**Hand-over after the visit to the toy chain's music buyer**

They want a small button accordion for children of five to nine. It has to play real tunes and run without batteries. Volume is 100,000 a year.

- **Music:** the songbook packed with it uses the fourteen white notes from middle C (262 Hz) to the B at 988 Hz. The left hand adds a low bass note and C and G major chords. Notes must be within 15 cents when sold.
- **Size:** it goes into their gift box, 235 wide x 135 deep x 210 mm high inside, with everything that sticks out. It stands upright on the shelf and stays shut when carried.
- **Mass:** 850 g at most.
- **Air:** one full draw is at least 110 mm. It speaks when a child pulls or pushes with 5 N. With no button pressed it stays silent at 25 N. A child can also close it fully without a note, in 3 s at 15 N.
- **Buttons:** 17 to 30 mm from centre to centre. No button needs more than 2 N, however the finger meets it.
- **Hands:** the left hand is up to 70 mm wide and 20 mm thick, the right thumb up to 18 mm. Both ends must be held securely enough to pull and push.
- **Rough use:** 70 N on whatever holds the hand or the thumb, and 50 N on any button.
- **Safety:** EN 71-1. No sharp edges, and no small piece that comes off.
- **Looks:** black and blue, with a red pattern on the front of the bellows that shows both shut and open.

The maker is a general toy factory with moulding, presswork, wire and sheet-metal work, die-cutting, sewing, printing, painting and hand assembly. Its suppliers cover fasteners, textiles, foams, electronics, castings and turned parts.

**Design reasoning**

## Fourteen notes in a 235 mm box

Fourteen buttons in one row at the closest spacing take 13 x 17 + 12 = 233 mm. Two 2.5 mm housing walls make that 238 mm, which is too wide. I use seven buttons, each with one note on the push and another on the pull, at 20 mm pitch.

The left hand gets three buttons at 27 mm pitch: bass, chord and a silent air valve.

The toy stands on its bass end with the melody keyboard on top. The heights are feet 5, bass case 47, shut bellows 46.3, frame and gasket 3.3, treble case 44.5 and keyboard 43, in all 189.1 mm.

| Choice | Taken | Alternative | Why it loses |
|---|---|---|---|
| Notes | two a button | one a button, in two rows | fourteen reed pairs, each 14 mm wide, need 196 mm side by side; the treble case has 194 inside |
| Pleats | 15, flanks 11 mm | 8 for a 110 mm draw | at the same tilt the flanks need about 19 mm; the opening shrinks to about 57 mm and the 70 mm bass reed plate can no longer lift straight out through it |
| Bellows | cloth, card and soft corners | one moulded piece | its walls act as a spring and use up part of the child's 5 N |
| Valves | rocking levers with pads | plungers through the deck | ten sliding stems would each need an air seal |
| Reed plates | aluminium | brass | 26.5 cm³ weighs 71 g in aluminium and 225 g in brass; 761 g would become about 915 g |

## How much air, and how hard

The pleats are about 13 mm deep, so the working area is about 186 x 86 mm = 0.016 m². A 5 N hand gives 0.31 kPa, and 25 N gives 1.56 kPa. A 130 mm draw moves 2.1 litres.

The air valve narrows to 7.8 mm at its seat (48 mm²). At 15 N the air leaves at about 40 m/s. With a flow coefficient of 0.6 that is 1.1 litres a second, so closing takes about 1.8 s.

## A folding box with tight corners

Lacquered cloth, 0.15 mm thick, is the hinge of every fold. Card slats, 0.4 mm thick, stiffen the flanks. At full draw the ridge pitch grows by 130/14 = 9.3 mm, from 3.1 to 12.4 mm.

Rigid flanks cannot meet at a corner and still open, so a soft gusset fills each corner and laps both walls. A cover binds each ridge there. Wall, gusset and cover are 2.9 mm thick at a folded corner, which sets the 3.1 mm pitch.

The red pattern is thirteen cloth tapes, 25 to 127 mm long, each over one front ridge. None crosses a valley, so they do not hold the folds shut.

## Ten valves, one spring

The same spring serves all ten levers: 0.5 mm wire, 6 mm outside, 15 working coils. Its rate is 0.25 N/mm, and 5 mm of preload gives 1.24 N. With 10 coils, a finger that drags on a climbing bass button would need an estimated 2.5 N; with 15 it needs 2.5 x 10/15 = 1.7 N.

| | Treble | Bass |
|---|---|---|
| Arms to spring / pad / button, mm | 17 / 32 / 38 | 8 / 24 / 15.5 |
| Force on pad | 0.66 N | 0.41 N |
| Pad opens at | 8.4 kPa | 5.3 kPa |
| Button force, square push | 0.6 to 0.8 N | 0.6 to 0.8 N |
| Button stroke | 4.0 mm | 3.3 mm |

The treble pivot lies in the plane of the leaning keyboard face, so a button slides almost straight through its 13 mm hole. The bass pivot lies 5.5 mm behind the front face. Those buttons climb as they go in, and their holes are 1.4 mm taller than wide.

A nose behind each button lands on a rib, so a hard push does not go through the pad arm.

It does if a bass pad is jammed shut, and a 4 x 3 mm arm would start to yield at about 10 x 38/15.5 = 25 N. The bass levers are therefore 7 mm wide from the pivot to 16 mm out, which gives 25 x 7/3 = 58 N. The last 8 mm to the middle of the pad stay 3 mm wide: 50 N bends them with 50 x 15.5/24 x 8 = 258 Nmm, and they yield at 10 x 38 = 380 Nmm.

## Twenty-two tongues

Each chamber has at least one pair of slots with tongues on opposite faces of the plate. One sounds on the push and one on the pull, and a film flap shuts the idle slot. The chord chamber holds three pairs.

All tongues have a 3 mm blade in a 3.1 mm slot and the same 0.46 mm heel. Low blades are thick at the tip, middle ones flat, high ones thick at the root. This keeps all lengths between 13.5 and 28 mm.

## Holding on

The hand strap is 261 mm long between its spigots. A 70 mm hand leaves 95 mm a side. Of that, 25 runs down the wall and 70 spans 65 sideways, so the strap hangs √(70² − 65²) = 26 mm below the cover. The thumb loop is 20.5 mm inside. Two snapped straps hold the bellows shut.

The bass frame and the back cover are 2.5 mm thick, and the ribs behind the thumb loop 2 mm. With 2 mm walls and 1.5 mm ribs, the estimated limits for a lasting pull are 59 N and 66 N. They rise at least in proportion to the walls, to 59 x 2.5/2 = 74 N and 66 x 2.5/2 = 82 N.

## Who makes what

| Pieces | Material | Process | What it asks |
|---|---|---|---|
| Cases, housing, covers, grille, frames | ABS, which also glues well | injection moulding | 1° draft, walls mostly 2 to 2.5 mm, slides for side holes |
| Levers, pallets, buttons | ABS | injection moulding | flat levers, parted in their own plane |
| Grille trim | soft PVC | moulding | one bead section |
| Bellows walls, cards, gussets | fabric, card, imitation leather | die-cut, folded line by line; walls lacquered | straight folds only |
| Corner covers | imitation leather | drawn over a stepped blade | open in one direction |
| Overlay tapes | fabric | cut, folded once | open ends |
| Reed plates | aluminium 5052-H32, 1.9 mm | progressive die | slots wider than the sheet is thick |
| Tongues | phosphor bronze | blanked, set, ground | one width and one heel |
| Flaps; gaskets and pads; gauze | PET; foam; fabric | die-cut | flat |
| Straps, thumb loop | imitation leather, 1.5 mm | die-cut; hand strap and loop shaped | plain punched holes |
| Pivot rods | stainless steel 304, 2 mm | cut, chamfered | stock wire |
| Springs | spring steel | coiled | closed ends |

Screws, rivets, M3 nuts and 10 mm press studs are bought.

The keyboard housing's two bosses are 154 mm apart and may shrink differently from the treble case. They stand in oval recesses that let each sit 0.35 mm off centre along the row.

## Building it up

1. Rivet the tongues, glue on the flaps and tune. Screw the bass plate on its gasket into the bass case.
2. Lay in the bass rod with its levers, then the springs. The end cover caps the rod. Glue on the buttons.
3. Glue up the bellows: cards into walls, gussets, corner covers, tapes, both frames. Glue the lower frame into the bass case.
4. Fit studs, reeds and action to the treble case. Four screws draw its rod down. Add keyboard housing, buttons, back cover, thumb loop and grille.
5. Screw the treble case over the upper frame and its gasket. Four screws open it again for tuning. Fit the straps.

## Against the brief

The model that follows still lacks a catch on the buttons; it can't be released without it.

| Target | Verdict |
|---|---|
| Gift box | met: 211.5 x 118.5 x 189.1 mm over straps, buttons and loop |
| Stands; stays shut | met for standing, feet 160 x 76 mm apart; snap grip to be tested |
| 850 g | met: design mass 761 g |
| Fourteen notes, bass, two chords | met: 7 x 2 notes from C4 to B5, C3 and G3 in the bass, C and G major chords, all without batteries |
| 15 cents | to be tested: a rigid root would be about 46 cents sharp, so every tongue is scraped to pitch by hand |
| 110 mm draw | met: 130 mm |
| Speaks at 5 N | to be tested |
| Silent at 25 N | met for the pads; leaks at the gusset laps to be tested |
| Silent closing in 3 s | met: about 1.8 s |
| Button spacing | met: 20 and 27 mm |
| 2 N on any button | not shown for every finger: an estimated 1.7 N for one that drags on a climbing bass button, but a damp one low on the button drags more, on a shorter arm. Its force is still to be worked out and tested; above 2 N, the spring must be softer |
| Hand and thumb | met for room: 26 mm for 20, and 20.5 mm for 18; a secure hold on smaller hands is to be tested, and the hand strap needs an adjuster if they slip |
| 70 N on the straps | met by estimate, even if the load lasts, where a pull between the ends passes through the bass frame, with a limit of 74 N, and the thumb loop's through the back cover, with 82 N; the frame's margin is only 4 N, so a lasting pull is to be tested, and the frame thickened if it falls short; the hand strap's own fixings, at 35 x 70/26 = 94 N a side, to be tested |
| 50 N on a button | to be tested against the stop; met by estimate if a bass pad is jammed shut, when its arm starts to yield at about 58 N. The 4 x 3 mm arm of a treble lever yields at about 10 N, but by then its bending alone (ABS, 2300 MPa) lets the button in by 10 x 38² x 32/(3 x 2300 x 16) = 4.2 mm. The upright bends too, so the nose lands on its stop first, after 4.0 mm |
| EN 71-1 | missed: only glue holds the buttons, and a child could choke on a loose one. Each needs a catch on its stem that holds without the glue. Its shape has to be worked out, and the pull that the stem and the lever behind it can take; all the rest is to be tested |
| Colours, red pattern | met: cases and bellows corners are black, bellows walls, buttons and trim blue; the red tapes wrap ridges that face outwards both shut and open |

Two more weak spots stay open. The gussets stretch about 6% at full draw (estimate); their wear over repeated draws is to be tested, and the draw cut towards 110 mm if they crack. The twelve pleated pieces also have 348 folds a toy, or 34.8 million a year, which is slow by hand, so a specialist's pleating machine must be found. The 100,000 a year isn't shown until that machine's output, and the hours to scrape 2.2 million tongues, are worked out.

design.py (build123d, millimetres) builds the pieces and their assembly, and ends with product, the parts list, where each made piece names the folder of its shop programs. Its other words: bodies: what moves as one, the first standing still; joins: how the copies of a body hold; joints: a tree, each at 0 in the pose drawn; after: joints that move first; holds_by: the pair that keeps a setting, or hand, or load; stops: copies that meet at the end of a range; springs: their two ends; order: each copy with the way it comes from, and how far; show: about six seconds of the product at work; slings: cloth or cord fast to two bodies; limbs: a latch, tab or flap that bends as part of its piece; yearly: how many are made in a year; spec: the ratings, loads, sizes and flows of such a product. Part 1 of 2:

FILE: design.py
"""Toy button accordion: seven treble buttons, bass, chord and air valve."""
from math import cos, hypot, radians, sin, sqrt, tan

from build123d import *


# Mouldings and screws
WIDTH, DEPTH, CORNER = 200, 100, 14
WALL, THIN, DRAFT, ROOT_R = 2.5, 2, 1, 0.8
LEAN_IN = tan(radians(DRAFT))
PILOT, CLEAR, BOSS, LUG, PILOT_DEEP = 1.7, 2.5, 5, 4.5, 8.5  # for 2.2 tapping screws
SHORT_SCREW, LONG_SCREW = 6.5, 9.5
LONG_PILOT, THROUGH, KEY_THROUGH = LONG_SCREW + 1, WALL + 1, 2 * WALL  # depths of the holes in side walls
SPIGOT_D, SPIGOT_H, SPIGOT_PILOT = 6.5, 2.7, 2.3  # the straps hang on spigots, under 2.9 washer head screws
POCKET_W, POCKET_DEEP = 8, 0.5  # in a wall, for the gate stub of the piece that fits against it
CUT_HOLE, STRAP_HOLE = 3, SPIGOT_D + 0.1  # punched in leather and film

# Bellows
RIDGES, PITCH, RIDGE_R, FLANK = 15, 3.1, 0.95, 11  # depth of the pleats
BOARD, FACING, CLOTH, TAPE_LEG = 0.4, 0.15, 0.25, 4
CARD_NECK, CARD_SHORT = 4, 0.3  # the slats stop short of the folds
COVER_L, TAPE_SHORTEST, TAPE_STEP = 26, 25, 17
MITRE, GUSSET_NECK, SEAM = 4, 6, tan(radians(22.5))
TRAVEL = 130
RIDGE_OUT = RIDGE_R + 2 * CLOTH
RIDGE_Z = [RIDGE_OUT + k * PITCH for k in range(RIDGES)]
BELLOWS_W, BELLOWS_D, BELLOWS_R = WIDTH - 1 - 2 * RIDGE_OUT, DEPTH - 1 - 2 * RIDGE_OUT, CORNER - RIDGE_OUT  # along the axes of the ridges
BELLOWS_H = RIDGE_Z[-1] + RIDGE_Z[0]
COVER_STEP = COVER_L - (FLANK - TAPE_LEG) * SEAM - BELLOWS_R  # along a cover's leg, to the edge of the gusset under it
GUSSET_TIP = COVER_L + (FLANK - TAPE_LEG) * (1 - SEAM) / 2  # along a wall, past the end of its valleys
CORNERS = [(1, 1), (-1, 1), (-1, -1), (1, -1)]
OVERLAID = [sorted({RIDGES // 2 - k, RIDGES // 2 + k}) for k in range(RIDGES // 2)]  # the front ridges that take each length of tape
FLANGE = 2
SKIRT, FRAME_PLAY, FRAME_LUG, FRAME_HOLE = 18, 0.2, 10, 2.4  # a deep skirt keeps the gasket squeezed between the screws
FRAME_FOAM, REED_FOAM, PAD_FOAM, SQUEEZED = 2, 3, 2, 0.65

# Action
BUTTON_D, BUTTON_L, BUTTON_WALL, BUTTON_HOLE, CROWN_R = 12, 10.5, 1.5, 13, 30
ROD, BORE, HUB, END_PLAY, LEVER_T, ARM, STEM, CHEEK = 2, 2.2, 5.5, 0.2, 3, 4, 5, 1.4
TONE_HOLE, PALLET_D, PALLET_T, ROD_CHAMFER = 10, 15, 1.5, 0.2
SPRING_D, SPRING_WIRE, SPRING_COILS, SPRING_FREE, SPRING_L = 6, 0.5, 15, 17, 12
PEG_D, TIP_W, PEG_L = 3.8, 2.4, 4  # a peg in each end of a spring
NOSE, STOP_RIB, GLUE_GAP = 2, 1.5, 0.1  # a lever's nose lands on its stop right behind the button
PAD_SEAT = PAD_FOAM * SQUEEZED + PALLET_T

# Bass end, from the underside of its case
FOOT_D, FOOT_H, FOOT_BORE, FEET = 10, 5, 6, [(x, y) for x in (-80, 80) for y in (-38, 38)]
BASS_H = 47
DECK, TOWER, TOWERS = 29.5, 21, FEET + [(-13.5, -33), (13.5, -33), (0, 33)]  # the middle ones carry the springs and the hand
BASS_X, BASS_BUTTON_Z, BASS_PROUD, BASS_HOLE = [-27, 0, 27], 20.5, 4.5, 12.6  # air valve, bass, chord
BASS_PIVOT_Y, BASS_PIVOT_Z, BASS_HUB, BASS_SWING = -44, 5, 16, 11.5
BASS_PALLET, BASS_SPRING, BASS_ROD, BASS_RISE, STOP_L = 24, 8, 76, 1.4, 6.5
BASS_ROOT_W, BASS_ROOT_L = 7, 16  # the levers are wider near the pivot, for a push on a button whose pad is jammed
VALVE_HOLE, LIP_D = 8, 10  # narrow seats at the ends of short tubes, which the bellows' pressure has little hold on
RIB, RIB_H, RIB_X = 1.5, 12, (-80, -44, 44, 80)  # inside the end cover
LEDGES = [(x, y) for x in (-44, 0, 44) for y in (-46, 46) if x or y > 0], [(x, y) for x in (-96, 96) for y in (-12, 12)]  # for its rim
VENT_L, VENT_W, VENT_PITCH, VENTS, VENT_Y = 16, 3, 8, 15, 18
STRAP_Z = 25.5

# Treble end, from the rim of its case
TREBLE_H, SHOULDER, BAND_H, BAND = 44.5, 7, 3, 0.5
FRAME_SCREW_X, FRAME_SCREW_Z, SNAP_Z = 61, 8, 21.5
WELL_W, WELL_FRONT, WELL_BACK, WELL_H = 140, -37, 30, 12
KEYS, KEY_PITCH = 7, 20
KEY_X = [(k - KEYS // 2) * KEY_PITCH for k in range(KEYS)]
KEY_SUNK, KEY_HUB, KEY_SWING, KEY_PALLET, KEY_SPRING, KEY_ROD = 6, 12, 6, 32, 17, WELL_W - 1
ROD_SCREW_X, ROD_SCREW_OFF, ROD_GUIDE = (-50, -10, 10, 50), 2.8, 5  # the heads of four screws hold the rod down

# Keyboard and grille, from the top of the treble case
HOOD_W, HOOD_H, HOOD_R, HOOD_EDGE, HOOD_TAPER = 173, 43, 14, 4, 4
HOOD_FRONT, HOOD_BACK, LEAN, KEY_UP, KEY_PROUD = 8, 42, 25, 32, 6
HOOD_SCREWS, HOOD_SUNK, HOOD_SLOT = [(-77, 16), (77, 16)], 0.8, 0.4  # its bosses stand in oval recesses of the case
COVER_Y, COVER_SCREW_X, LOW_SCREW_X, LOW_SCREW_Z = HOOD_BACK - 1, (-70, -30, 30, 70), (-60, -20, 20, 60), 6.5
COVER_SCREW_Z = HOOD_H - WALL - 3.5
GRILLE_W, GRILLE_L, GRILLE_R, GRILLE_Y, GRILLE_Z, GRILLE_SLOPE = 165, 49, 5, -39, 3, 5
GRILLE_SCREWS = [(x, y) for x in (-77, 77) for y in (6, 43)]
TRIM_D, TRIM_SUNK = 5, 0.5
BUTTERFLY_X, WINGS = 36, [(12, 6, 9.5, 4.5, 25), (10, -7, 7, 3.5, -30)]  # x, y, half axes, angle
GAUZE_W, GAUZE_L = 130, 34

# Reeds: their notes, pairs of reeds in each chamber, length of the chambers
HZ = dict(C3=131, G3=196, B3=247, C4=262, D4=294, E4=330, F4=349, G4=392, A4=440, B4=494, C5=523, D5=587, E5=659, F5=698, G5=784, A5=880, B5=988)
TREBLE_REEDS = dict(push="C4 E4 G4 C5 E5 G5 B5".split(), pull="D4 F4 A4 B4 D5 F5 A5".split(), cells=[1] * KEYS, length=44)
BASS_REEDS = dict(push="C3 C4 E4 G4".split(), pull="G3 B3 D4 G4".split(), cells=[1, 3], length=48)
CHAMBER_H, CHAMBER_WALL, GASKET_WEB, PLATE_T = 6, 1.6, 4, 1.9
TONGUE_W, TONGUE_PLAY, TONGUE_X = 3, 0.05, 4
# Low tongues are ground heavy at the tip, high ones thick at the root: up to Hz, root, tip, Hz x length squared (with the give of the heel)
PROFILES = [(250, 0.2, 0.44, 102500), (500, 0.25, 0.25, 139000), (1000, 0.3, 0.15, 181000)]
LEAST_SET, SET_HZ = 0.15, 140  # a tip stands clear by LEAST_SET + (SET_HZ / Hz) squared, more than 1.5 kPa bends it
SIDE = {"push": 1, "pull": -1}  # the tongues of a pair lie on opposite faces and point opposite ways
HEEL_W, HEEL_L, HEEL_T, HEEL_R, RUN_OUT, RIVET, RIVET_HOLE, RIVET_BACK = 6, 6, 0.46, 1, 0.5, 1.5, 1.6, 2.8
FLAP_W, FLAP_STRIP, FLAP_LAP, FILM = 5.5, 9.2, 1.5, 0.1
PLATE_UP = CHAMBER_H + REED_FOAM * SQUEEZED

# Straps: runs of (straight, bend, radius) along the middle of the leather
LEATHER, CLOSING_W, CLOSING_TAB, CLOSING_LEAN, HAND_W, LOOP_W, STRAP_END = 1.5, 14, 14, 1.5, 22, 18, 10
BULGE_X, BULGE_R, BULGE_BACK, KNEE_R, HAND_LOW = 105, 9, 25, 5, 1.5
LOOP_R, LOOP_KNEE_R, LOOP_TAIL, LOOP_SCREW_Z = 11, 3, 15, STRAP_END + 0.5
LOOP_RIB_X = (-9, -3, 3, 9)  # behind the thumb loop, clear of the middle lever
SNAP_D, STUD_D, STUD_H, STUD_BASE, STUD_SCREW, STUD_HOLE, POST_D = 10, 6, 2, 0.4, 8, 3.2, 3

# Where the parts of the stack lie
BELLOWS_Z = FOOT_H + BASS_H
FRAME_Z = BELLOWS_Z + BELLOWS_H
RIM_UP = FLANGE + FRAME_FOAM * SQUEEZED
TREBLE_Z = FRAME_Z + RIM_UP
TOP_Z = TREBLE_Z + TREBLE_H
FLOOR = TREBLE_H - WELL_H
FACE = Pos(0, HOOD_FRONT) * Rot(-LEAN, 0, 0)
KEY_PIVOT_Y = HOOD_FRONT - KEY_SUNK * tan(radians(LEAN)) + WALL / 2 / cos(radians(LEAN))
KEY_PIVOT = Pos(0, KEY_PIVOT_Y, -KEY_SUNK)
KEY_BUTTON = KEY_PIVOT.inverse() * FACE * Pos(0, BUTTON_L - KEY_PROUD, KEY_UP) * Rot(90, 0, 0)
BASS_BUTTON = Pos(0, BUTTON_L - BASS_PROUD - DEPTH / 2 + 0.5 - BASS_PIVOT_Y, BASS_BUTTON_Z - BASS_PIVOT_Z) * Rot(90, 0, 0)
KEY_STOP, BASS_STOP = [(Rot(-swing, 0, 0) * button * Pos(0, 0, -ARM)).position + (0, NOSE, 0) for button, swing in ((KEY_BUTTON, KEY_SWING), (BASS_BUTTON, BASS_SWING))]
KEY_SEAT, BASS_SEAT = KEY_SUNK - WELL_H + SPRING_L, THIN - BASS_PIVOT_Z + SPRING_L
KEY_BAR, BASS_BAR = KEY_SUNK - WELL_H + PAD_SEAT + ARM / 2, BASS_SEAT + ARM / 2
LIP_Z = BASS_PIVOT_Z + BASS_BAR + ARM / 2 + PAD_SEAT
GRILLE = Pos(0, GRILLE_Y, GRILLE_Z) * Rot(GRILLE_SLOPE, 0, 0)
GRILLE_SEATS = [(GRILLE * Pos(x, y, -THIN / 2)).position for x, y in GRILLE_SCREWS]
SEAT_T = 2.6
TREBLE_DECK = Pos(0, -7.5, FLOOR - WALL) * Rot(0, 180, 0)
BASS_DECK = Pos(1.5 * KEY_PITCH, 0, DECK + WALL)
RIM_W, RIM_D, RIM_R = WIDTH - 2 * BAND, DEPTH - 2 * BAND, CORNER - BAND
STRAP_X = WIDTH / 2 - (BASS_H - STRAP_Z) * LEAN_IN
STUD_X = RIM_W / 2 - (SNAP_Z - SNAP_D / 2) * LEAN_IN
STRAP_SPAN = TREBLE_Z + SNAP_Z - FOOT_H - STRAP_Z
SOCKET_H = STRAP_X + STRAP_SPAN * sin(radians(CLOSING_LEAN)) - STUD_X - STUD_BASE
KNEE_RUN = (BULGE_X - STRAP_X - 1.5 * LEATHER - (BULGE_R + KNEE_R) * (1 - cos(radians(BULGE_BACK)))) / sin(radians(BULGE_BACK))
KNEE_Z = HAND_LOW + BULGE_R + (BULGE_R + KNEE_R) * sin(radians(BULGE_BACK)) + KNEE_RUN * cos(radians(BULGE_BACK))
HAND_LEG = FOOT_H + STRAP_Z + STRAP_END - KNEE_Z
HAND_RUNS = [(HAND_LEG, -BULGE_BACK, KNEE_R), (KNEE_RUN, 90 + BULGE_BACK, BULGE_R), (2 * (BULGE_X - BULGE_R), 90 + BULGE_BACK, BULGE_R), (KNEE_RUN, -BULGE_BACK, KNEE_R), (HAND_LEG, 0, 0)]
LOOP_RUNS = [(LOOP_TAIL + LOOP_KNEE_R + LOOP_R, 270, LOOP_R), (LOOP_R - LOOP_KNEE_R - LEATHER - GLUE_GAP, -90, LOOP_KNEE_R), (LOOP_TAIL, 0, 0)]
CUT, LOW = Mode.SUBTRACT, (Align.CENTER, Align.CENTER, Align.MIN)


# Features that many pieces share
def block(w, d, r, z0, z1, at=((0, 0),), mode=Mode.ADD, taper=DRAFT):
    """Drafted blocks with corners of radius r, narrowing from z0 to z1."""
    way = 1 if z1 > z0 else -1
    with BuildSketch(Plane((0, 0, z0), (1, 0, 0), (0, 0, way))) as plan:
        with Locations([(x, y * way) for x, y in at]):
            Circle(r) if 2 * r == w == d else RectangleRounded(w, d, r) if r else Rectangle(w, d)
    extrude(plan.sketch, abs(z1 - z0), taper=taper, mode=mode)


def pegs(d, z0, z1, at, mode=Mode.ADD, taper=DRAFT):
    block(d, d, d / 2, z0, z1, at, mode, taper)


def holes(d, deep, places):
    """Plain holes that run in from each place along its -z."""
    with Locations(places):
        Cylinder(d / 2, 2 * deep, mode=CUT)


def across(x, y, z, side):
    """A place on a side wall, its z pointing out of the right (0), back (90), left (180) or front (270)."""
    return Rot(0, 0, side) * Pos(x, y, z) * Rot(0, 90, 0)


def bearing_spots(levers, hub, y, tall=0):
    """Posts on both sides of each hub; tall ones have lost some thickness to their draft where the hub runs."""
    return [(x + side * (hub / 2 + END_PLAY + THIN / 2 - tall * LEAN_IN), y) for x in levers for side in (-1, 1)]


def spigot(place, deep):
    """A strap's hole bears on this, and its screw's head seats on it."""
    with BuildSketch(place * Pos(0, 0, -0.5)) as root:
        Circle(SPIGOT_D / 2)
    extrude(root.sketch, SPIGOT_H + 0.5, taper=DRAFT)
    holes(SPIGOT_PILOT, deep, [place * Pos(0, 0, SPIGOT_H)])


FRAME_SCREWS = [across(RIM_D / 2 - FRAME_SCREW_Z * LEAN_IN, x, FRAME_SCREW_Z, side) for side in (90, 270) for x in (-FRAME_SCREW_X, FRAME_SCREW_X)]
STUDS = [across(STUD_X, 0, SNAP_Z, side) for side in (0, 180)]
STRAP_SCREWS = [across(STRAP_X, 0, STRAP_Z, side) for side in (0, 180)]
LOW_SCREWS = [across(COVER_Y - WALL, x, LOW_SCREW_Z, 90) for x in LOW_SCREW_X]
ROD_SCREWS = [(x, KEY_PIVOT_Y - ROD_SCREW_OFF) for x in ROD_SCREW_X]
COVER_SCREWS = [across(COVER_Y - WALL, x, COVER_SCREW_Z, 90) for x in COVER_SCREW_X]
KEY_HOLES = [Pos((FACE * Pos(x, WALL / 2, KEY_UP + 0.2)).position) * Rot(90, 0, 0) for x in KEY_X]
BASS_HOLES = [across(DEPTH / 2 - (BASS_H - BASS_BUTTON_Z) * LEAN_IN, x, BASS_BUTTON_Z + BASS_RISE / 2, 270) for x in BASS_X]


# Reeds
def blade(note):
    """Length of a tongue, its thickness at root and tip, and the gap under its tip."""
    _, root, tip, stiffness = next(row for row in PROFILES if HZ[note] < row[0])
    return round(sqrt(stiffness / HZ[note]), 2), root, tip, LEAST_SET + (SET_HZ / HZ[note]) ** 2


def pair_x(reeds):
    return [(k - (len(reeds["push"]) - 1) / 2) * KEY_PITCH for k in range(len(reeds["push"]))]


def root_y(reeds):
    return reeds["length"] / 2 - HEEL_L - 1.5


def cells(reeds):
    """Middle and width of each chamber."""
    return [(pair_x(reeds)[sum(reeds["cells"][:k])] + (n - 1) * KEY_PITCH / 2, n * KEY_PITCH) for k, n in enumerate(reeds["cells"])]


def plate_screws(reeds):
    count, end = len(reeds["push"]) // 2 + 1, pair_x(reeds)[-1] + 3
    return [(end * (2 * k / (count - 1) - 1), side * (reeds["length"] / 2 + GASKET_WEB + 3)) for k in range(count) for side in (-1, 1)]


def rivets(reeds):
    return [(x + side * TONGUE_X, side * (root_y(reeds) + RIVET_BACK)) for side in SIDE.values() for x in pair_x(reeds)]


def chambers(reeds):
    """Chamber walls and screw bosses, standing on a deck."""
    span, length = len(reeds["push"]) * KEY_PITCH, reeds["length"] + GASKET_WEB
    with BuildPart() as p:
        block(span + CHAMBER_WALL, length + CHAMBER_WALL, THIN, 0, CHAMBER_H)
        for x, w in cells(reeds):
            block(w - CHAMBER_WALL + 0.2, length - CHAMBER_WALL + 0.2, 1, CHAMBER_H, 0, [(x, 0)], CUT)
        pegs(BOSS, 0, PLATE_UP, plate_screws(reeds))
        pegs(PILOT, PLATE_UP, 0, plate_screws(reeds), CUT, 0)
    return p.part


def make_reed_gasket(reeds):
    with BuildPart() as p:
        with BuildSketch():
            RectangleRounded(len(reeds["push"]) * KEY_PITCH + GASKET_WEB, reeds["length"] + 2 * GASKET_WEB, 2)
            for x, w in cells(reeds):
                with Locations((x, 0)):
                    RectangleRounded(w - GASKET_WEB, reeds["length"], 1, mode=CUT)
        extrude(amount=REED_FOAM)
    return p.part


def make_reed_plate(reeds):
    """The bellows lie on the +z side."""
    with BuildPart() as p:
        with BuildSketch():
            RectangleRounded(len(reeds["push"]) * KEY_PITCH + GASKET_WEB, 2 * plate_screws(reeds)[-1][1] + 8, 3)
            for way, side in SIDE.items():
                for x, note in zip(pair_x(reeds), reeds[way]):
                    slot = blade(note)[0] + TONGUE_PLAY
                    with Locations((x + side * TONGUE_X, side * (root_y(reeds) - slot / 2))):
                        Rectangle(TONGUE_W + 2 * TONGUE_PLAY, slot, mode=CUT)
            for spots, d in ((rivets(reeds), RIVET_HOLE), (plate_screws(reeds), CLEAR)):
                with Locations(spots):
                    Circle(d / 2, mode=CUT)
        extrude(amount=PLATE_T)
    return p.part


def tongue_outline(note):
    with BuildSketch() as s:
        with Locations((0, HEEL_R)):
            RectangleRounded(HEEL_W, HEEL_L - HEEL_R, 0.4, align=(Align.CENTER, Align.MIN))
            Rectangle(TONGUE_W, blade(note)[0] + HEEL_R, align=(Align.CENTER, Align.MAX))
        fillet(s.vertices().sort_by_distance((0, HEEL_R))[:2], HEEL_R)
        with Locations((0, RIVET_BACK)):
            Circle(RIVET_HOLE / 2, mode=CUT)
    return s.sketch


def make_tongue(note):
    """A ground blade on a thick heel, set up a little so that it starts. Each is centred in its slot as it is riveted."""
    length, root, tip, gap = blade(note)
    with BuildPart() as p:
        with BuildSketch(Plane.YZ) as side:
            Polygon((HEEL_L, 0), (HEEL_L, HEEL_T), (RUN_OUT, HEEL_T), (0, root), (-length, gap + tip), (-length, gap), (0, 0), align=None)
            fillet(side.vertices().sort_by_distance((0, root))[0], HEEL_R)
        extrude(amount=HEEL_W / 2, both=True)
        extrude(tongue_outline(note), HEEL_W, mode=Mode.INTERSECT)
    return p.part


def make_flaps(reeds):
    """A film flap for each slot, on one strip that is glued round the rivets, so that each lifts clear of its tongue's tip."""
    count = len(reeds["push"])
    with BuildPart() as p:
        with BuildSketch():
            with Locations((TONGUE_X, root_y(reeds) + RIVET_BACK)):
                Rectangle((count - 1) * KEY_PITCH + FLAP_STRIP, FLAP_STRIP)
                with GridLocations(KEY_PITCH, 0, count, 1):
                    RectangleRounded(FLAP_W, RIVET_BACK + blade(reeds["push"][0])[0] + FLAP_LAP, 1, align=(Align.CENTER, Align.MAX))
                    Circle(CUT_HOLE / 2, mode=CUT)
        extrude(amount=FILM)
    return p.part


# Bellows
def fold(r, thick, leg):
    """Section of a sheet folded double round a radius r; its legs run toward -x."""
    with BuildSketch() as s:
        for half, mode in ((r + thick, Mode.ADD), (r, CUT)):
            Circle(half, mode=mode)
            Rectangle(leg, 2 * half, align=(Align.MAX, Align.CENTER), mode=mode)
    return s.sketch


def make_pleats(r, thick, flank, edge, ridges):
    """A flat blank folded to and fro, its ridges toward +y. edge: its half length at each depth under the ridges' axes."""
    with BuildPart() as p:
        with BuildSketch(Plane.YZ):
            for k in range(ridges):
                add(Pos(0, k * PITCH) * fold(r, thick, flank))
            for k in range(1, ridges):
                add(Pos(-flank, (k - 0.5) * PITCH) * Rot(0, 0, 180) * fold(PITCH / 2 - r - thick, thick, flank))
        extrude(amount=WIDTH / 2, both=True)
        with BuildSketch():
            Polygon(*[(half, -deep) for deep, half in edge[::-1]], *[(-half, -deep) for deep, half in edge], align=None)
        extrude(amount=BELLOWS_H, both=True, mode=Mode.INTERSECT)
    return p.part

def wall(side):
    """Lacquered cloth, the hinge of every fold. Its flanks meet those of the next wall at a mitre, and its valleys end short of the corner."""
    ends = (BELLOWS_R, -PITCH), (BELLOWS_R, 0), (MITRE, MITRE), (COVER_L, FLANK), (COVER_L + PITCH * SEAM, FLANK + PITCH)
    return RIDGE_R - FACING, FACING, FLANK, [(deep, side / 2 - x) for x, deep in ends], RIDGES


def card(side):
    """A stiff slat inside each flank of a wall; narrow creased necks keep the slats spaced for gluing."""
    slat = [(deep, side / 2 - x) for x, deep in ((BELLOWS_R, CARD_SHORT), (MITRE, MITRE), (COVER_L, FLANK - CARD_SHORT))]
    ridge, valley = [[(deep, CARD_NECK / 2) for deep in span] for span in ((-PITCH, CARD_SHORT), (FLANK - CARD_SHORT, FLANK + PITCH))]
    return RIDGE_R - FACING - BOARD, BOARD, FLANK, ridge + slat + valley, RIDGES


def gusset():
    """A chain of soft diamonds, one in each valley, folded across a corner; each laps both walls, and stretches 6% along its fold at full draw."""
    tip = GUSSET_TIP + PITCH, COVER_L + FLANK - GUSSET_TIP + PITCH
    laps = (BELLOWS_R, 0), (BELLOWS_R + COVER_STEP - TAPE_LEG, 0), tip
    edge = [(-PITCH, GUSSET_NECK / 2), (0, GUSSET_NECK / 2)] + [((x + y - 2 * MITRE) / sqrt(2), (x - y) / sqrt(2)) for x, y in laps]
    return RIDGE_R, CLOTH, (COVER_L + FLANK - 2 * MITRE) / sqrt(2), edge, RIDGES

def overlay_tape(steps):
    """An open-ended strip over one ridge."""
    half = (TAPE_SHORTEST + steps * TAPE_STEP) / 2
    return RIDGE_R, CLOTH, TAPE_LEG, [(-PITCH, half), (FLANK, half)], 1


def round_corner(section, leg):
    """A section led round a corner of the bellows, which points toward +y."""
    section = Rot(0, 0, 45) * Pos(BELLOWS_R, 0) * (Plane.XZ * section)
    with BuildPart() as p:
        revolve(section, Axis.Z, 90)
        extrude(section, leg, dir=(1, -1, 0))
        extrude(Rot(0, 0, 90) * section, leg, dir=(-1, -1, 0))
    return p.part


def make_corner_cover():
    """Binds the corner of one ridge over the gusset; its ends step down onto the two walls, which seals the corner."""
    with BuildPart() as p:
        add(round_corner(fold(RIDGE_R, CLOTH, TAPE_LEG), COVER_L))
        add(round_corner(fold(CLOTH, PITCH, TAPE_LEG + 1), COVER_STEP), mode=CUT)
        add(round_corner(fold(RIDGE_R + CLOTH, CLOTH, TAPE_LEG), COVER_STEP + CLOTH))
        Box((COVER_L + RIDGE_OUT) * sqrt(2), DEPTH, PITCH, mode=Mode.INTERSECT)
    return p.part


def frame_flange(w, d, r, thick=FLANGE):
    """The ring that the bellows are glued to, at z = 0, with lands for the gussets and the walls."""
    bare = TAPE_LEG + GLUE_GAP
    block(w, d, r, 0, thick)
    block(BELLOWS_W - 2 * bare, BELLOWS_D - 2 * bare, BELLOWS_R - bare, 0, -CLOTH, taper=0)
    for inset, end in ((1, COVER_L + RIDGE_OUT + bare), (bare, GUSSET_TIP)):
        block(BELLOWS_W - 2 * end, BELLOWS_D - 2 * inset, 0, 0, -2 * CLOTH, taper=0)
        block(BELLOWS_W - 2 * inset, BELLOWS_D - 2 * end, 0, 0, -2 * CLOTH, taper=0)
    block(BELLOWS_W - 2 * FLANK - 2, BELLOWS_D - 2 * FLANK - 2, 2, thick, -2 * CLOTH, mode=CUT, taper=0)


def skirt(w, d, r, top, flange=FLANGE, thick=THIN):
    block(w, d, r, flange, top)
    block(w - 2 * thick, d - 2 * thick, r - thick, top, flange, mode=CUT)


def make_bass_frame():
    inset, step = WALL + FRAME_PLAY, WALL * LEAN_IN
    w, d, r = WIDTH - 2 * inset, DEPTH - 2 * inset, CORNER - inset
    with BuildPart() as p:
        frame_flange(w, d, r, WALL)
        skirt(w - 2 * step, d - 2 * step, r - step, BASS_H - DECK - WALL, WALL, WALL)
    return p.part


def make_treble_frame():
    inset = WALL + FRAME_PLAY
    with BuildPart() as p:
        frame_flange(WIDTH, DEPTH, CORNER)
        skirt(RIM_W - 2 * inset, RIM_D - 2 * inset, RIM_R - inset, FLANGE + SKIRT)
        # The lugs stand proud of the skirt: each screw draws the case onto one, which shuts its hole to the air.
        block(LUG, FRAME_LUG, 0, FLANGE, FLANGE + SKIRT, [(x, y * (RIM_D / 2 - WALL - FRAME_LUG / 2)) for x in (-FRAME_SCREW_X, FRAME_SCREW_X) for y in (-1, 1)])
        holes(PILOT, LONG_PILOT, [Pos(0, 0, RIM_UP) * place for place in FRAME_SCREWS])
    return p.part


def make_frame_gasket():
    with BuildPart() as p:
        with BuildSketch():
            RectangleRounded(WIDTH, DEPTH, CORNER)
            RectangleRounded(RIM_W - 2 * WALL, RIM_D - 2 * WALL, RIM_R - WALL, mode=CUT)
        extrude(amount=FRAME_FOAM)
    return p.part


# Bass end
BASS_MOUTH = BASS_H * LEAN_IN + THIN  # from the widest outline to the opening underneath


def bass_room():
    """The room for the levers, under the deck."""
    with BuildPart() as p:
        block(WIDTH - 2 * BASS_MOUTH, DEPTH - 2 * BASS_MOUTH, CORNER - BASS_MOUTH, 0, DECK)
        fillet(p.edges().group_by(Axis.Z)[-1], ROOT_R)
    return p.part


def make_bass_case():
    bearings = bearing_spots(BASS_X, BASS_HUB, BASS_PIVOT_Y - 0.5, DECK - BASS_PIVOT_Z)
    valves = [(x, BASS_PIVOT_Y + BASS_PALLET) for x in BASS_X]
    stop_y = BASS_PIVOT_Y + BASS_STOP.Y - (DECK - BASS_PIVOT_Z - BASS_STOP.Z - STEM / 2) * LEAN_IN
    with BuildPart() as p:
        block(WIDTH, DEPTH, CORNER, BASS_H, 0)
        fillet(p.edges().group_by(Axis.Z)[0], 1.2)
        block(WIDTH - 2 * WALL, DEPTH - 2 * WALL, CORNER - WALL, BASS_H, DECK + WALL, mode=CUT)
        add(bass_room(), mode=CUT)
        # Pockets for the gate stubs of the frame, which goes in either way round, and of the end cover
        block(2 * POCKET_DEEP, POCKET_W, 0, BASS_H, BASS_H - WALL - POCKET_DEEP, [(side * (WIDTH / 2 - WALL), 0) for side in (-1, 1)], CUT)
        block(POCKET_W, 2 * POCKET_DEEP, 0, 0, THIN, [(0, DEPTH / 2 - BASS_MOUTH)], CUT)
        add(BASS_DECK * chambers(BASS_REEDS))
        pegs(LIP_D, LIP_Z, DECK, valves, taper=-DRAFT)
        pegs(VALVE_HOLE, DECK + WALL, LIP_Z, valves, CUT, DRAFT / 2)
        block(WALL, STOP_L, 0, DECK, BASS_BUTTON_Z, [(x, stop_y + STOP_L / 2) for x in BASS_X])  # stops for the levers
        block(THIN, 8, 0, DECK, BASS_PIVOT_Z - ROD / 2, bearings)
        with BuildSketch(Plane.YZ):  # notches for the rod
            with Locations((BASS_PIVOT_Y, BASS_PIVOT_Z - ROD / 2)):
                SlotCenterToCenter(ROD, ROD + 0.05, rotation=90)
        extrude(amount=BASS_ROD / 2, both=True, mode=CUT)
        pegs(BOSS, DECK, TOWER, TOWERS)
        pegs(PILOT, TOWER, TOWER + PILOT_DEEP, TOWERS, CUT, 0)
        block(RIB, 5, 0, DECK, THIN, LEDGES[0], taper=DRAFT / 2)
        block(5, RIB, 0, DECK, THIN, LEDGES[1], taper=DRAFT / 2)
        block(8, SPIGOT_D - 0.5, 0, DECK, STRAP_Z - SPIGOT_D / 2, [(side * (STRAP_X - 5), 0) for side in (-1, 1)])
        for place in STRAP_SCREWS:
            spigot(place, LONG_PILOT)
        with BuildSketch(*BASS_HOLES):  # a button rises a little as its lever rocks
            SlotCenterToCenter(BASS_RISE, BASS_HOLE)
        extrude(amount=THROUGH, both=True, mode=CUT)
    return p.part


def make_end_cover():
    inset = BASS_MOUTH + 0.2
    with BuildPart() as p:
        block(WIDTH - 2 * inset, DEPTH - 2 * inset, CORNER - inset, 0, THIN)
        pegs(FOOT_D, 0, -FOOT_H, FEET)
        fillet(p.edges().group_by(Axis.Z)[0], 1)
        block(RIB, DEPTH - 16, 0, THIN, THIN + RIB_H, [(x, 0) for x in RIB_X], taper=DRAFT / 2)
        block(WIDTH - 10, RIB, 0, THIN, THIN + RIB_H, taper=DRAFT / 2)
        pegs(FOOT_D, THIN, TOWER, TOWERS)  # hollow, for the screws; the corner ones run through the feet
        pegs(FOOT_BORE, -FOOT_H, TOWER - THIN, TOWERS, CUT)
        pegs(CLEAR, TOWER - THIN, TOWER, TOWERS, CUT, 0)
        pegs(PEG_D, THIN, THIN + PEG_L, [(x, BASS_PIVOT_Y + BASS_SPRING) for x in BASS_X])
        block(THIN, 4, 0, THIN, BASS_PIVOT_Z - ROD / 2, bearing_spots(BASS_X, BASS_HUB, BASS_PIVOT_Y))  # caps for the rod
        block(THIN, 4, 0, THIN, BASS_PIVOT_Z + ROD / 2, [(side * (BASS_ROD / 2 + 0.3 + THIN / 2), BASS_PIVOT_Y) for side in (-1, 1)])
        with BuildSketch():
            with GridLocations(VENT_PITCH, 2 * VENT_Y, VENTS, 2):
                SlotOverall(VENT_L, VENT_W, rotation=90)
        extrude(amount=THIN, mode=CUT)
    return p.part


# Treble end
WELL_L, WELL_MIDDLE = WELL_BACK - WELL_FRONT, [(0, (WELL_BACK + WELL_FRONT) / 2)]


def treble_room():
    """The air room inside the treble case, round the pallet well."""
    with BuildPart() as p:
        block(RIM_W - 2 * WALL, RIM_D - 2 * WALL, RIM_R - WALL, 0, TREBLE_H - WALL)
        fillet(p.edges().group_by(Axis.Z)[-1], SHOULDER - WALL)
        block(WELL_W + 2 * WALL, WELL_L + 2 * WALL, 2 + WALL, TREBLE_H - WALL, FLOOR - WALL, WELL_MIDDLE, CUT)
    return p.part


def make_treble_case():
    pivot_z = TREBLE_H - KEY_SUNK
    with BuildPart() as p:
        block(RIM_W, RIM_D, RIM_R, 0, TREBLE_H)
        fillet(p.edges().group_by(Axis.Z)[-1], SHOULDER)
        block(WIDTH, DEPTH, CORNER, 0, BAND_H)
        add(treble_room(), mode=CUT)
        block(WELL_W, WELL_L, 2, TREBLE_H, FLOOR, WELL_MIDDLE, CUT)
        fillet(p.edges(Select.LAST).filter_by_position(Axis.Z, FLOOR, FLOOR), ROOT_R)
        add(TREBLE_DECK * chambers(TREBLE_REEDS))
        pegs(TONE_HOLE, FLOOR, FLOOR - WALL, [(x, KEY_PIVOT_Y - KEY_PALLET) for x in KEY_X], CUT, 0)
        pegs(PEG_D, FLOOR, FLOOR + PEG_L, [(x, KEY_PIVOT_Y + KEY_SPRING) for x in KEY_X])
        for x, y in bearing_spots(KEY_X, KEY_HUB, KEY_PIVOT_Y):  # the tall posts guide the rod while its screws draw it down
            beside_screw = any(abs(x - screw) < BOSS for screw in ROD_SCREW_X)
            block(THIN, 7, 0, FLOOR, pivot_z + (ROD / 2 if beside_screw else ROD_GUIDE), [(x, y)])
        pegs(BOSS, FLOOR, pivot_z + ROD / 2, ROD_SCREWS)
        pegs(PILOT, pivot_z + ROD / 2, FLOOR - 0.5, ROD_SCREWS, CUT, 0)
        with BuildSketch(Plane.YZ):  # notches for the rod
            with Locations((KEY_PIVOT_Y, pivot_z + ROD_GUIDE / 2)):
                SlotCenterToCenter(ROD_GUIDE, ROD + 0.05, rotation=90)
        extrude(amount=WELL_W / 2 - 1, both=True, mode=CUT)
        for x, y, z in GRILLE_SEATS:  # blind, to keep the air in
            top = TREBLE_H + z - SEAT_T / 2
            pegs(BOSS, TREBLE_H - 0.5, top, [(x, y)])
            pegs(BOSS, TREBLE_H - WALL, top - PILOT_DEEP - 1, [(x, y)])
            pegs(PILOT, top, top - PILOT_DEEP + 0.5, [(x, y)], CUT, 0)
        block(LUG, 8.5, 0, TREBLE_H, TREBLE_H + LOW_SCREW_Z + LUG / 2 + 0.5, [(x, COVER_Y - WALL - 4.25) for x in LOW_SCREW_X])
        holes(PILOT, LONG_PILOT, [Pos(0, 0, TREBLE_H) * place for place in LOW_SCREWS])
        for d, deep, taper in ((BOSS, HOOD_SUNK, DRAFT), (CLEAR, WALL, 0)):  # ovals take up uneven shrinkage; the blind bosses shut them
            with BuildSketch(Plane.XY.offset(TREBLE_H)), Locations(HOOD_SCREWS):
                SlotCenterToCenter(HOOD_SLOT, d)
            extrude(amount=-deep, taper=taper, mode=CUT)
        holes(FRAME_HOLE, THROUGH, FRAME_SCREWS)
        holes(STUD_HOLE, THROUGH, STUDS)  # sealed by glue under the studs' bases
    return p.part


def hood_outline(inset):
    with BuildSketch() as s:
        Trapezoid(HOOD_W - 2 * inset, HOOD_H - inset, 90 - HOOD_TAPER, align=(Align.CENTER, Align.MIN))
        fillet(s.vertices().group_by(Axis.Y)[-1], HOOD_R - inset)
    return s.sketch


def hood_fill(inset):
    """The keyboard as a solid, shrunk by inset; it runs on past its back."""
    with BuildPart() as p:
        extrude(Plane.XZ * hood_outline(inset), DEPTH / 2, dir=(0, 1, 0))
        split(bisect_by=Plane(FACE * Pos(0, inset) * Rot(-90, 0, 0)))
        fillet(p.faces().sort_by(Axis.Y)[0].edges().sort_by(Axis.Z)[1:], HOOD_EDGE - inset)
    return p.part


def make_keyboard_housing(hole=BUTTON_HOLE):
    with BuildPart() as p:
        add(hood_fill(0))
        add(hood_fill(WALL), mode=CUT)
        split(bisect_by=Plane(Pos(0, HOOD_BACK) * Rot(90 + DRAFT, 0, 0)))
        block(POCKET_W, 2 * (WALL + POCKET_DEEP), 0, HOOD_H - WALL, HOOD_H - WALL + POCKET_DEEP, [(0, COVER_Y)], CUT)  # for the back cover's gate stub
        with BuildPart(mode=Mode.PRIVATE) as bosses:
            pegs(BOSS + 0.5, HOOD_H / 2, 0, HOOD_SCREWS)
            block(THIN, 8, 0, HOOD_H / 2, 1, [(x, y - 4) for x, y in HOOD_SCREWS])
            block(LUG, 15.5, 0, HOOD_H - WALL, COVER_SCREW_Z - LUG / 2 - 0.5, [(x, COVER_Y - WALL - 7.75) for x in COVER_SCREW_X])
            add(hood_fill(WALL / 2), mode=Mode.INTERSECT)
        add(bosses.part)
        pegs(BOSS - 0.3, 0, -HOOD_SUNK, HOOD_SCREWS)
        pegs(PILOT, -HOOD_SUNK, PILOT_DEEP, HOOD_SCREWS, CUT, 0)
        holes(PILOT, PILOT_DEEP, COVER_SCREWS)
        holes(hole, KEY_THROUGH, KEY_HOLES)
    return p.part


def make_back_cover():
    stops, boss = [KEY_STOP.Z - KEY_SUNK + up for up in (-3.5, 1.5)], LONG_SCREW - SPIGOT_H
    with BuildPart() as p:
        with BuildSketch():
            add(hood_outline(WALL + 0.2))
            with Locations([(place.position.X, place.position.Z) for place in LOW_SCREWS + COVER_SCREWS]):
                Circle(CLEAR / 2, mode=CUT)
        extrude(amount=WALL)
        block(KEYS * KEY_PITCH, STOP_RIB, 0, WALL, COVER_Y - KEY_PIVOT_Y - KEY_STOP.Y, [(0, z) for z in stops])  # two ribs stop all the levers
        pegs(SPIGOT_D, WALL, boss, [(0, LOOP_SCREW_Z)])
        block(THIN, stops[0] - 1, 0, WALL, boss, [(x, (stops[0] + 1) / 2) for x in LOOP_RIB_X])
        block(2 * LOW_SCREW_X[2] - LUG - 1, THIN, 0, WALL, boss, [(0, LOOP_SCREW_Z)])
        spigot(Pos(0, LOOP_SCREW_Z) * Rot(180, 0, 0), LONG_PILOT)
    return p.part


def grille_edge(inset=0, short=0):
    """The line along the grille's sides and front."""
    x = GRILLE_W / 2 - inset
    with BuildLine() as edge:
        FilletPolyline((-x, GRILLE_L - short), (-x, inset), (x, inset), (x, GRILLE_L - short), radius=GRILLE_R - inset)
    return edge.line


def grille_face(inset=0, short=0):
    with BuildSketch() as s:
        with BuildLine():
            add(grille_edge(inset, short))
            Line((-GRILLE_W / 2 + inset, GRILLE_L - short), (GRILLE_W / 2 - inset, GRILLE_L - short))
        make_face()
    return s.sketch


def make_grille():
    level = GRILLE.inverse()
    with BuildPart() as p:
        extrude(grille_face(0, 3), 8, dir=(0, 0, -1), taper=DRAFT)  # a wedge of a skirt
        extrude(Pos(0, 0, -8) * grille_face(THIN, 0), 8, dir=(0, 0, 1), taper=DRAFT, mode=CUT)
        split(bisect_by=Plane(level))
        extrude(grille_face(), THIN, dir=(0, 0, -1))
        with BuildSketch():
            with GridLocations(2 * BUTTERFLY_X, 0, 2, 1), Locations((0, GRILLE_L / 2)):
                SlotOverall(20, VENT_W, rotation=90)
                for x, y, long, wide, angle in WINGS:
                    with Locations([Pos(side * x, y) * Rot(0, 0, side * angle) for side in (-1, 1)]):
                        Ellipse(long, wide)
        extrude(amount=-THIN, mode=CUT)
        with Locations([level * Pos(seat) for seat in GRILLE_SEATS]):  # level seats for the screws
            Cylinder(BOSS / 2, SEAT_T)
        pegs(CLEAR + 0.2, 1, -THIN - 1, GRILLE_SCREWS, CUT, 0)
    return p.part


def make_trim():
    """Soft bead over the grille's edge; moulded to its outline, not bent from a profile"""
    with BuildPart() as p:
        with BuildSketch(Plane.XZ.offset(1 - GRILLE_L)):
            with Locations((-GRILLE_W / 2, -TRIM_SUNK)):
                Circle(TRIM_D / 2)
            with Locations((-GRILLE_W / 2, 0)):
                Rectangle(TRIM_D, TRIM_D, align=(Align.MIN, Align.MAX), mode=CUT)
        sweep(path=grille_edge(0, 1))
    return p.part


def make_gauze():
    with BuildPart() as p:
        block(GAUZE_W, GAUZE_L, 2, 0, CLOTH, taper=0)
    return p.part

# Action
def lever(bar, button, hub, seat, spring, stop, swing):
    """A flat lever about the x axis: a bar for the pallet, an upright with the button's stem and the nose, a tail over the spring."""
    at, lean = (button.position.Y, button.position.Z), button.orientation.X - 90
    with BuildPart() as p:
        with BuildSketch(Plane.YZ) as side:
            with BuildLine():
                Line(*bar)
            trace(line_width=ARM)
            with Locations(Pos(at) * Rot(0, 0, lean)):
                with Locations((1, 0)):  # rounded corners lead the stem into its button
                    RectangleRounded(BUTTON_L - BUTTON_WALL + 1, STEM, 0.8, align=(Align.MAX, Align.CENTER))
                with Locations((0, STEM / 2)):
                    Rectangle(ARM, hypot(*at) + STEM / 2, align=(Align.MIN, Align.MAX))
            with Locations(Rot(0, 0, swing) * Pos(stop.Y, stop.Z + STEM / 2)):  # square to its stop at the end of the swing
                Rectangle(NOSE + 3, STEM + 2, align=Align.MAX)
            heel = at[0] + (at[1] - seat) * tan(radians(lean)) + ARM / 2
            with Locations((heel, seat)):
                Rectangle(spring + SPRING_D / 2 + 1 - heel, ARM, align=Align.MIN)
            with Locations((spring, seat)):
                SlotOverall(2 * PEG_L - 0.01, TIP_W, rotation=90)
            fillet(side.vertices().sort_by_distance((heel + ARM, seat + ARM))[0], 2)  # the root of the tail
        extrude(amount=LEVER_T / 2, both=True)
        with BuildSketch(Plane.YZ):
            Circle(HUB / 2)
        extrude(amount=hub / 2, both=True, taper=DRAFT)
        holes(BORE, hub, [Rot(0, 90, 0)])
    return p.part


def make_treble_lever():
    return lever([(-KEY_PALLET - 5, KEY_BAR), (6, KEY_BAR)], KEY_BUTTON, KEY_HUB, KEY_SEAT, KEY_SPRING, KEY_STOP, KEY_SWING)


def make_bass_lever():
    front = BASS_BUTTON.position.Y
    with BuildPart() as p:
        add(lever([(BASS_SPRING, BASS_BAR), (BASS_PALLET + 4, BASS_BAR)], BASS_BUTTON, BASS_HUB, BASS_SEAT, BASS_SPRING, BASS_STOP, BASS_SWING))
        with BuildSketch(Plane.YZ):  # the wide root: the upright above the rod, and the bar as far as the pallet
            with Locations((front, BORE)):
                Rectangle(ARM, BASS_SEAT + ARM - BORE, align=Align.MIN)
            with Locations((front, BASS_SEAT)):
                Rectangle(BASS_ROOT_L - front, ARM, align=Align.MIN)
        extrude(amount=BASS_ROOT_W / 2, both=True)
    return p.part


CHEEKS = [(side * ((LEVER_T + CHEEK) / 2 + GLUE_GAP), 0) for side in (-1, 1)]

def make_button():
    floor = BUTTON_L - BUTTON_WALL
    with BuildPart() as p:
        with BuildSketch(Plane.XZ) as side:
            Trapezoid(BUTTON_D, BUTTON_L + 1, 90 - DRAFT, align=(Align.CENTER, Align.MIN))
            with Locations((0, BUTTON_L - CROWN_R)):
                Circle(CROWN_R, mode=Mode.INTERSECT)
            fillet(side.vertices().group_by(Axis.Y)[-1], 1)
            split(bisect_by=Plane.YZ)
        revolve(axis=Axis.Z)
        pegs(BUTTON_D - 2 * BUTTON_WALL, 0, floor, [(0, 0)], CUT)
        block(CHEEK, BUTTON_D - 2 * BUTTON_WALL, 0, floor, 1, CHEEKS)  # ribs that fit the stem on all four sides
        block(1.2, 2.4, 0, floor, 1, [(0, side * (STEM / 2 + GLUE_GAP + 1.2)) for side in (-1, 1)], taper=DRAFT / 2)
    return p.part


def make_pallet():
    with BuildPart() as p:
        pegs(PALLET_D, 0, PALLET_T, [(0, 0)])
        block(CHEEK, 7, 0, PALLET_T, PALLET_T + 2.5, CHEEKS)
    return p.part


def make_pad():
    with BuildPart() as p:
        Cylinder(PALLET_D / 2, PAD_FOAM, align=LOW)
    return p.part


def make_spring():
    with BuildPart() as p:
        Cylinder(SPRING_D / 2, SPRING_L, align=LOW)
        Hole(SPRING_D / 2 - SPRING_WIRE)
    return p.part


def make_rod(length):
    with BuildPart() as p:
        Cylinder(ROD / 2, length, rotation=(0, 90, 0))
        chamfer(p.edges().filter_by(GeomType.CIRCLE), ROD_CHAMFER)
    return p.part


# Straps
def strap(runs, width):
    """Leather bent through the runs, from one end along +x, with a hole for a spigot near each end."""
    with BuildPart() as p:
        with BuildSketch(Plane.XZ):
            with BuildLine():
                at, heading = Vector(0, 0), 0
                for straight, bend, r in runs:
                    at = PolarLine(at, straight, heading) @ 1
                    at = JernArc(at, Vector(1, 0).rotate(Axis.Z, heading), r, bend) @ 1 if bend else at
                    heading += bend
            trace(line_width=LEATHER)
        extrude(amount=width / 2, both=True)
        holes(STRAP_HOLE, LEATHER, [Pos(STRAP_END, 0, z) for z in (0, at.Y)])
    return p.part


def make_hand_strap():
    return strap(HAND_RUNS, HAND_W)


def make_thumb_loop():
    """Both ends hang on one spigot, and the thumb goes through across the pull."""
    return strap(LOOP_RUNS, LOOP_W)


def make_closing_strap():
    with BuildPart() as p:
        with BuildSketch():
            with Locations(((STRAP_END - STRAP_SPAN - CLOSING_TAB) / 2, 0)):
                SlotOverall(STRAP_END + STRAP_SPAN + CLOSING_TAB, CLOSING_W)
            Circle(STRAP_HOLE / 2, mode=CUT)
            with Locations((-STRAP_SPAN, 0)):
                Circle(CUT_HOLE / 2, mode=CUT)
        extrude(amount=LEATHER)
    return p.part


# Bought parts
def make_screw(length, d=2.2, head=4.2, high=1.8):
    with BuildPart() as p:
        with BuildSketch(Plane.XZ):
            Polygon((0, -length), (0.2, -length), (d / 2, 0.8 * d - length), (d / 2, 0), (head / 2, 0), (head / 2, high / 2), (head / 3, high), (0, high), align=None)
        revolve(axis=Axis.Z)
        with Locations((0, 0, high / 2)):
            Box(2, 0.5, 1, align=LOW, mode=CUT)
            Box(0.5, 2, 1, align=LOW, mode=CUT)
    return p.part


def make_rivet():
    grip = PLATE_T + HEEL_T
    with BuildPart() as p:
        Cylinder(RIVET / 2, grip, align=(Align.CENTER, Align.CENTER, Align.MAX))
        with Locations(Pos(), Pos(0, 0, -grip) * Rot(180, 0, 0)):
            Cone(1.3, 0.5, 0.9, align=LOW)
    return p.part


def make_nut():
    with BuildPart() as p:
        with BuildSketch():
            RegularPolygon(2.75, 6, major_radius=False)
        extrude(amount=2.4)
        Cylinder(2.5, 4, align=LOW)  # the collar with its nylon ring
        Hole(1.5)
    return p.part


def make_snap_stud():
    with BuildPart() as p:
        Cylinder(STUD_D / 2, STUD_H, align=LOW)
        fillet(p.edges().group_by(Axis.Z)[-1], 0.5)
        Cylinder(SNAP_D / 2, STUD_BASE, align=LOW)
        Cylinder(1.5, STUD_SCREW, align=(Align.CENTER, Align.CENTER, Align.MAX))
    return p.part


def make_snap_socket():
    with BuildPart() as p:
        Cylinder(SNAP_D / 2, SOCKET_H - 0.1, align=LOW)
        pegs(STUD_D + 0.1, 0.4, SOCKET_H, [(0, 0)], CUT, 0)
        Hole(POST_D / 2)
    return p.part


def make_snap_cap():
    with BuildPart() as p:
        Cylinder(SNAP_D / 2 + 0.5, 1.4, align=LOW)
        fillet(p.edges().group_by(Axis.Z)[-1], 1.2)
        Cylinder(POST_D / 2, LEATHER + 0.4, align=(Align.CENTER, Align.CENTER, Align.MAX))
    return p.part


if __name__ == "__main__":
    bass, treble, top, bellows, over = Pos(0, 0, FOOT_H), Pos(0, 0, TREBLE_Z), Pos(0, 0, TOP_Z), Pos(0, 0, BELLOWS_Z), Rot(0, 180, 0)
    keys = [top * KEY_PIVOT * Pos(x, 0) for x in KEY_X]
    basses = [bass * Pos(x, BASS_PIVOT_Y, BASS_PIVOT_Z) for x in BASS_X]
    pallets = [k * Pos(0, -KEY_PALLET, KEY_BAR - ARM / 2 - PALLET_T) for k in keys]
    pallets += [b * Pos(0, BASS_PALLET, BASS_BAR + ARM / 2 + PALLET_T) * over for b in basses]
    springs = [k * Pos(0, KEY_SPRING, KEY_SEAT - SPRING_L) for k in keys] + [b * Pos(0, BASS_SPRING, BASS_SEAT - SPRING_L) for b in basses]
    treble_plate, bass_plate = treble * TREBLE_DECK * Pos(0, 0, PLATE_UP), bass * BASS_DECK * Pos(0, 0, PLATE_UP)
    plates, on_plate, under_plate = ((treble_plate, TREBLE_REEDS), (bass_plate, BASS_REEDS)), Pos(0, 0, PLATE_T), Rot(180, 0, 0)
    flap_faces = on_plate * Rot(0, 0, 180), Pos(0, 0, -FILM)
    straps = [bass * place * Rot(0, CLOSING_LEAN, 0) for place in STRAP_SCREWS]
    seats = [(note, plate * face * Pos(x + side * TONGUE_X, root_y(reeds))) for plate, reeds in plates
             for (way, side), face in zip(SIDE.items(), (on_plate, under_plate)) for x, note in zip(pair_x(reeds), reeds[way])]
    tongue = {note: make_tongue(note) for note in HZ}
    tongues = {note: [place * tongue[note] for name, place in seats if name == note] for note in HZ}
    anchors = [bass * place for place in STRAP_SCREWS] + [top * across(COVER_Y, 0, LOOP_SCREW_Z, 90)]
    ridges = [bellows * Pos(0, 0, z) for z in RIDGE_Z]
    long_sides, short_sides = [[Rot(0, 0, a) * Pos(0, size / 2) for a in angles] for size, angles in ((BELLOWS_D, (180, 0)), (BELLOWS_W, (90, 270)))]
    corners = [Pos(x * BELLOWS_W / 2, y * BELLOWS_D / 2) * Rot(0, 0, 90 * k - 45) for k, (x, y) in enumerate(CORNERS)]
    long_wall, short_wall, long_card, short_card = [make_pleats(*sheet(side)) for sheet in (wall, card) for side in (BELLOWS_W, BELLOWS_D)]
    diamonds, cover, overlay = make_pleats(*gusset()), make_corner_cover(), [make_pleats(*overlay_tape(k)) for k in range(RIDGES // 2)]
    overlays = [[ridges[ridge] * long_sides[0] * overlay[k] for ridge in pair] for k, pair in enumerate(OVERLAID)]
    treble_lever, bass_lever, button, pallet, pad, spring = make_treble_lever(), make_bass_lever(), make_button(), make_pallet(), make_pad(), make_spring()
    treble_flaps, bass_flaps, closing_strap = make_flaps(TREBLE_REEDS), make_flaps(BASS_REEDS), make_closing_strap()
    short_screw, long_screw = make_screw(SHORT_SCREW), make_screw(LONG_SCREW)
    rod_screw, strap_screw = make_screw(SHORT_SCREW, 2.2, 7, 1.4), make_screw(LONG_SCREW, 2.9, 10, 1.6)
    rivet, nut, stud, socket, cap = make_rivet(), make_nut(), make_snap_stud(), make_snap_socket(), make_snap_cap()
    assembly = Compound(children=[
        bass * make_bass_case(),  # Bass case-1
        bass * make_end_cover(),  # End cover-1
        bellows * over * make_bass_frame(),  # Bass frame-1
        *[ridges[0] * side * long_wall for side in long_sides],  # Long wall
        *[ridges[0] * side * short_wall for side in short_sides],  # Short wall
        *[ridges[0] * side * long_card for side in long_sides],  # Long card
        *[ridges[0] * side * short_card for side in short_sides],  # Short card
        *[ridges[0] * corner * Pos(0, -MITRE * sqrt(2)) * diamonds for corner in corners],  # Gusset
        *[ridge * corner * Pos(0, -BELLOWS_R * sqrt(2)) * cover for corner in corners for ridge in ridges],  # Corner cover
        *overlays[0],  # Overlay tape 25
        *overlays[1],  # Overlay tape 42
        *overlays[2],  # Overlay tape 59
        *overlays[3],  # Overlay tape 76
        *overlays[4],  # Overlay tape 93
        *overlays[5],  # Overlay tape 110
        *overlays[6],  # Overlay tape 127
        Pos(0, 0, FRAME_Z) * make_treble_frame(),  # Treble frame-1
        Pos(0, 0, FRAME_Z + FLANGE) * make_frame_gasket(),  # Frame gasket-1
        treble * make_treble_case(),  # Treble case-1
        top * make_keyboard_housing(),  # Keyboard housing-1
        top * Pos(0, COVER_Y) * Rot(90, 0, 0) * make_back_cover(),  # Back cover-1
        top * GRILLE * make_grille(),  # Grille-1
        top * GRILLE * make_trim(),  # Trim-1
        top * GRILLE * Pos(0, GRILLE_L / 2, -THIN - CLOTH) * make_gauze(),  # Gauze-1
        keys[KEYS // 2] * make_rod(KEY_ROD),  # Treble rod-1
        basses[1] * make_rod(BASS_ROD),  # Bass rod-1
        *[k * treble_lever for k in keys],  # Treble lever
        *[b * bass_lever for b in basses],  # Bass lever
        *[place * button for place in [k * KEY_BUTTON for k in keys] + [b * BASS_BUTTON for b in basses]],  # Button
        *[place * pallet for place in pallets],  # Pallet
        *[place * Pos(0, 0, -PAD_FOAM) * pad for place in pallets],  # Pad
        *[place * spring for place in springs],  # Spring
        treble_plate * make_reed_plate(TREBLE_REEDS),  # Treble reed plate-1
        treble_plate * Pos(0, 0, -REED_FOAM) * make_reed_gasket(TREBLE_REEDS),  # Treble gasket-1
        *[treble_plate * face * treble_flaps for face in flap_faces],  # Treble flaps
        bass_plate * make_reed_plate(BASS_REEDS),  # Bass reed plate-1
        bass_plate * Pos(0, 0, -REED_FOAM) * make_reed_gasket(BASS_REEDS),  # Bass gasket-1
        *[bass_plate * face * bass_flaps for face in flap_faces],  # Bass flaps
        *tongues["C3"],  # Tongue C3
        *tongues["G3"],  # Tongue G3
        *tongues["B3"],  # Tongue B3
        *tongues["C4"],  # Tongue C4
        *tongues["D4"],  # Tongue D4
        *tongues["E4"],  # Tongue E4
        *tongues["F4"],  # Tongue F4
        *tongues["G4"],  # Tongue G4
        *tongues["A4"],  # Tongue A4
        *tongues["B4"],  # Tongue B4
        *tongues["C5"],  # Tongue C5
        *tongues["D5"],  # Tongue D5
        *tongues["E5"],  # Tongue E5
        *tongues["F5"],  # Tongue F5
        *tongues["G5"],  # Tongue G5
        *tongues["A5"],  # Tongue A5
        *tongues["B5"],  # Tongue B5
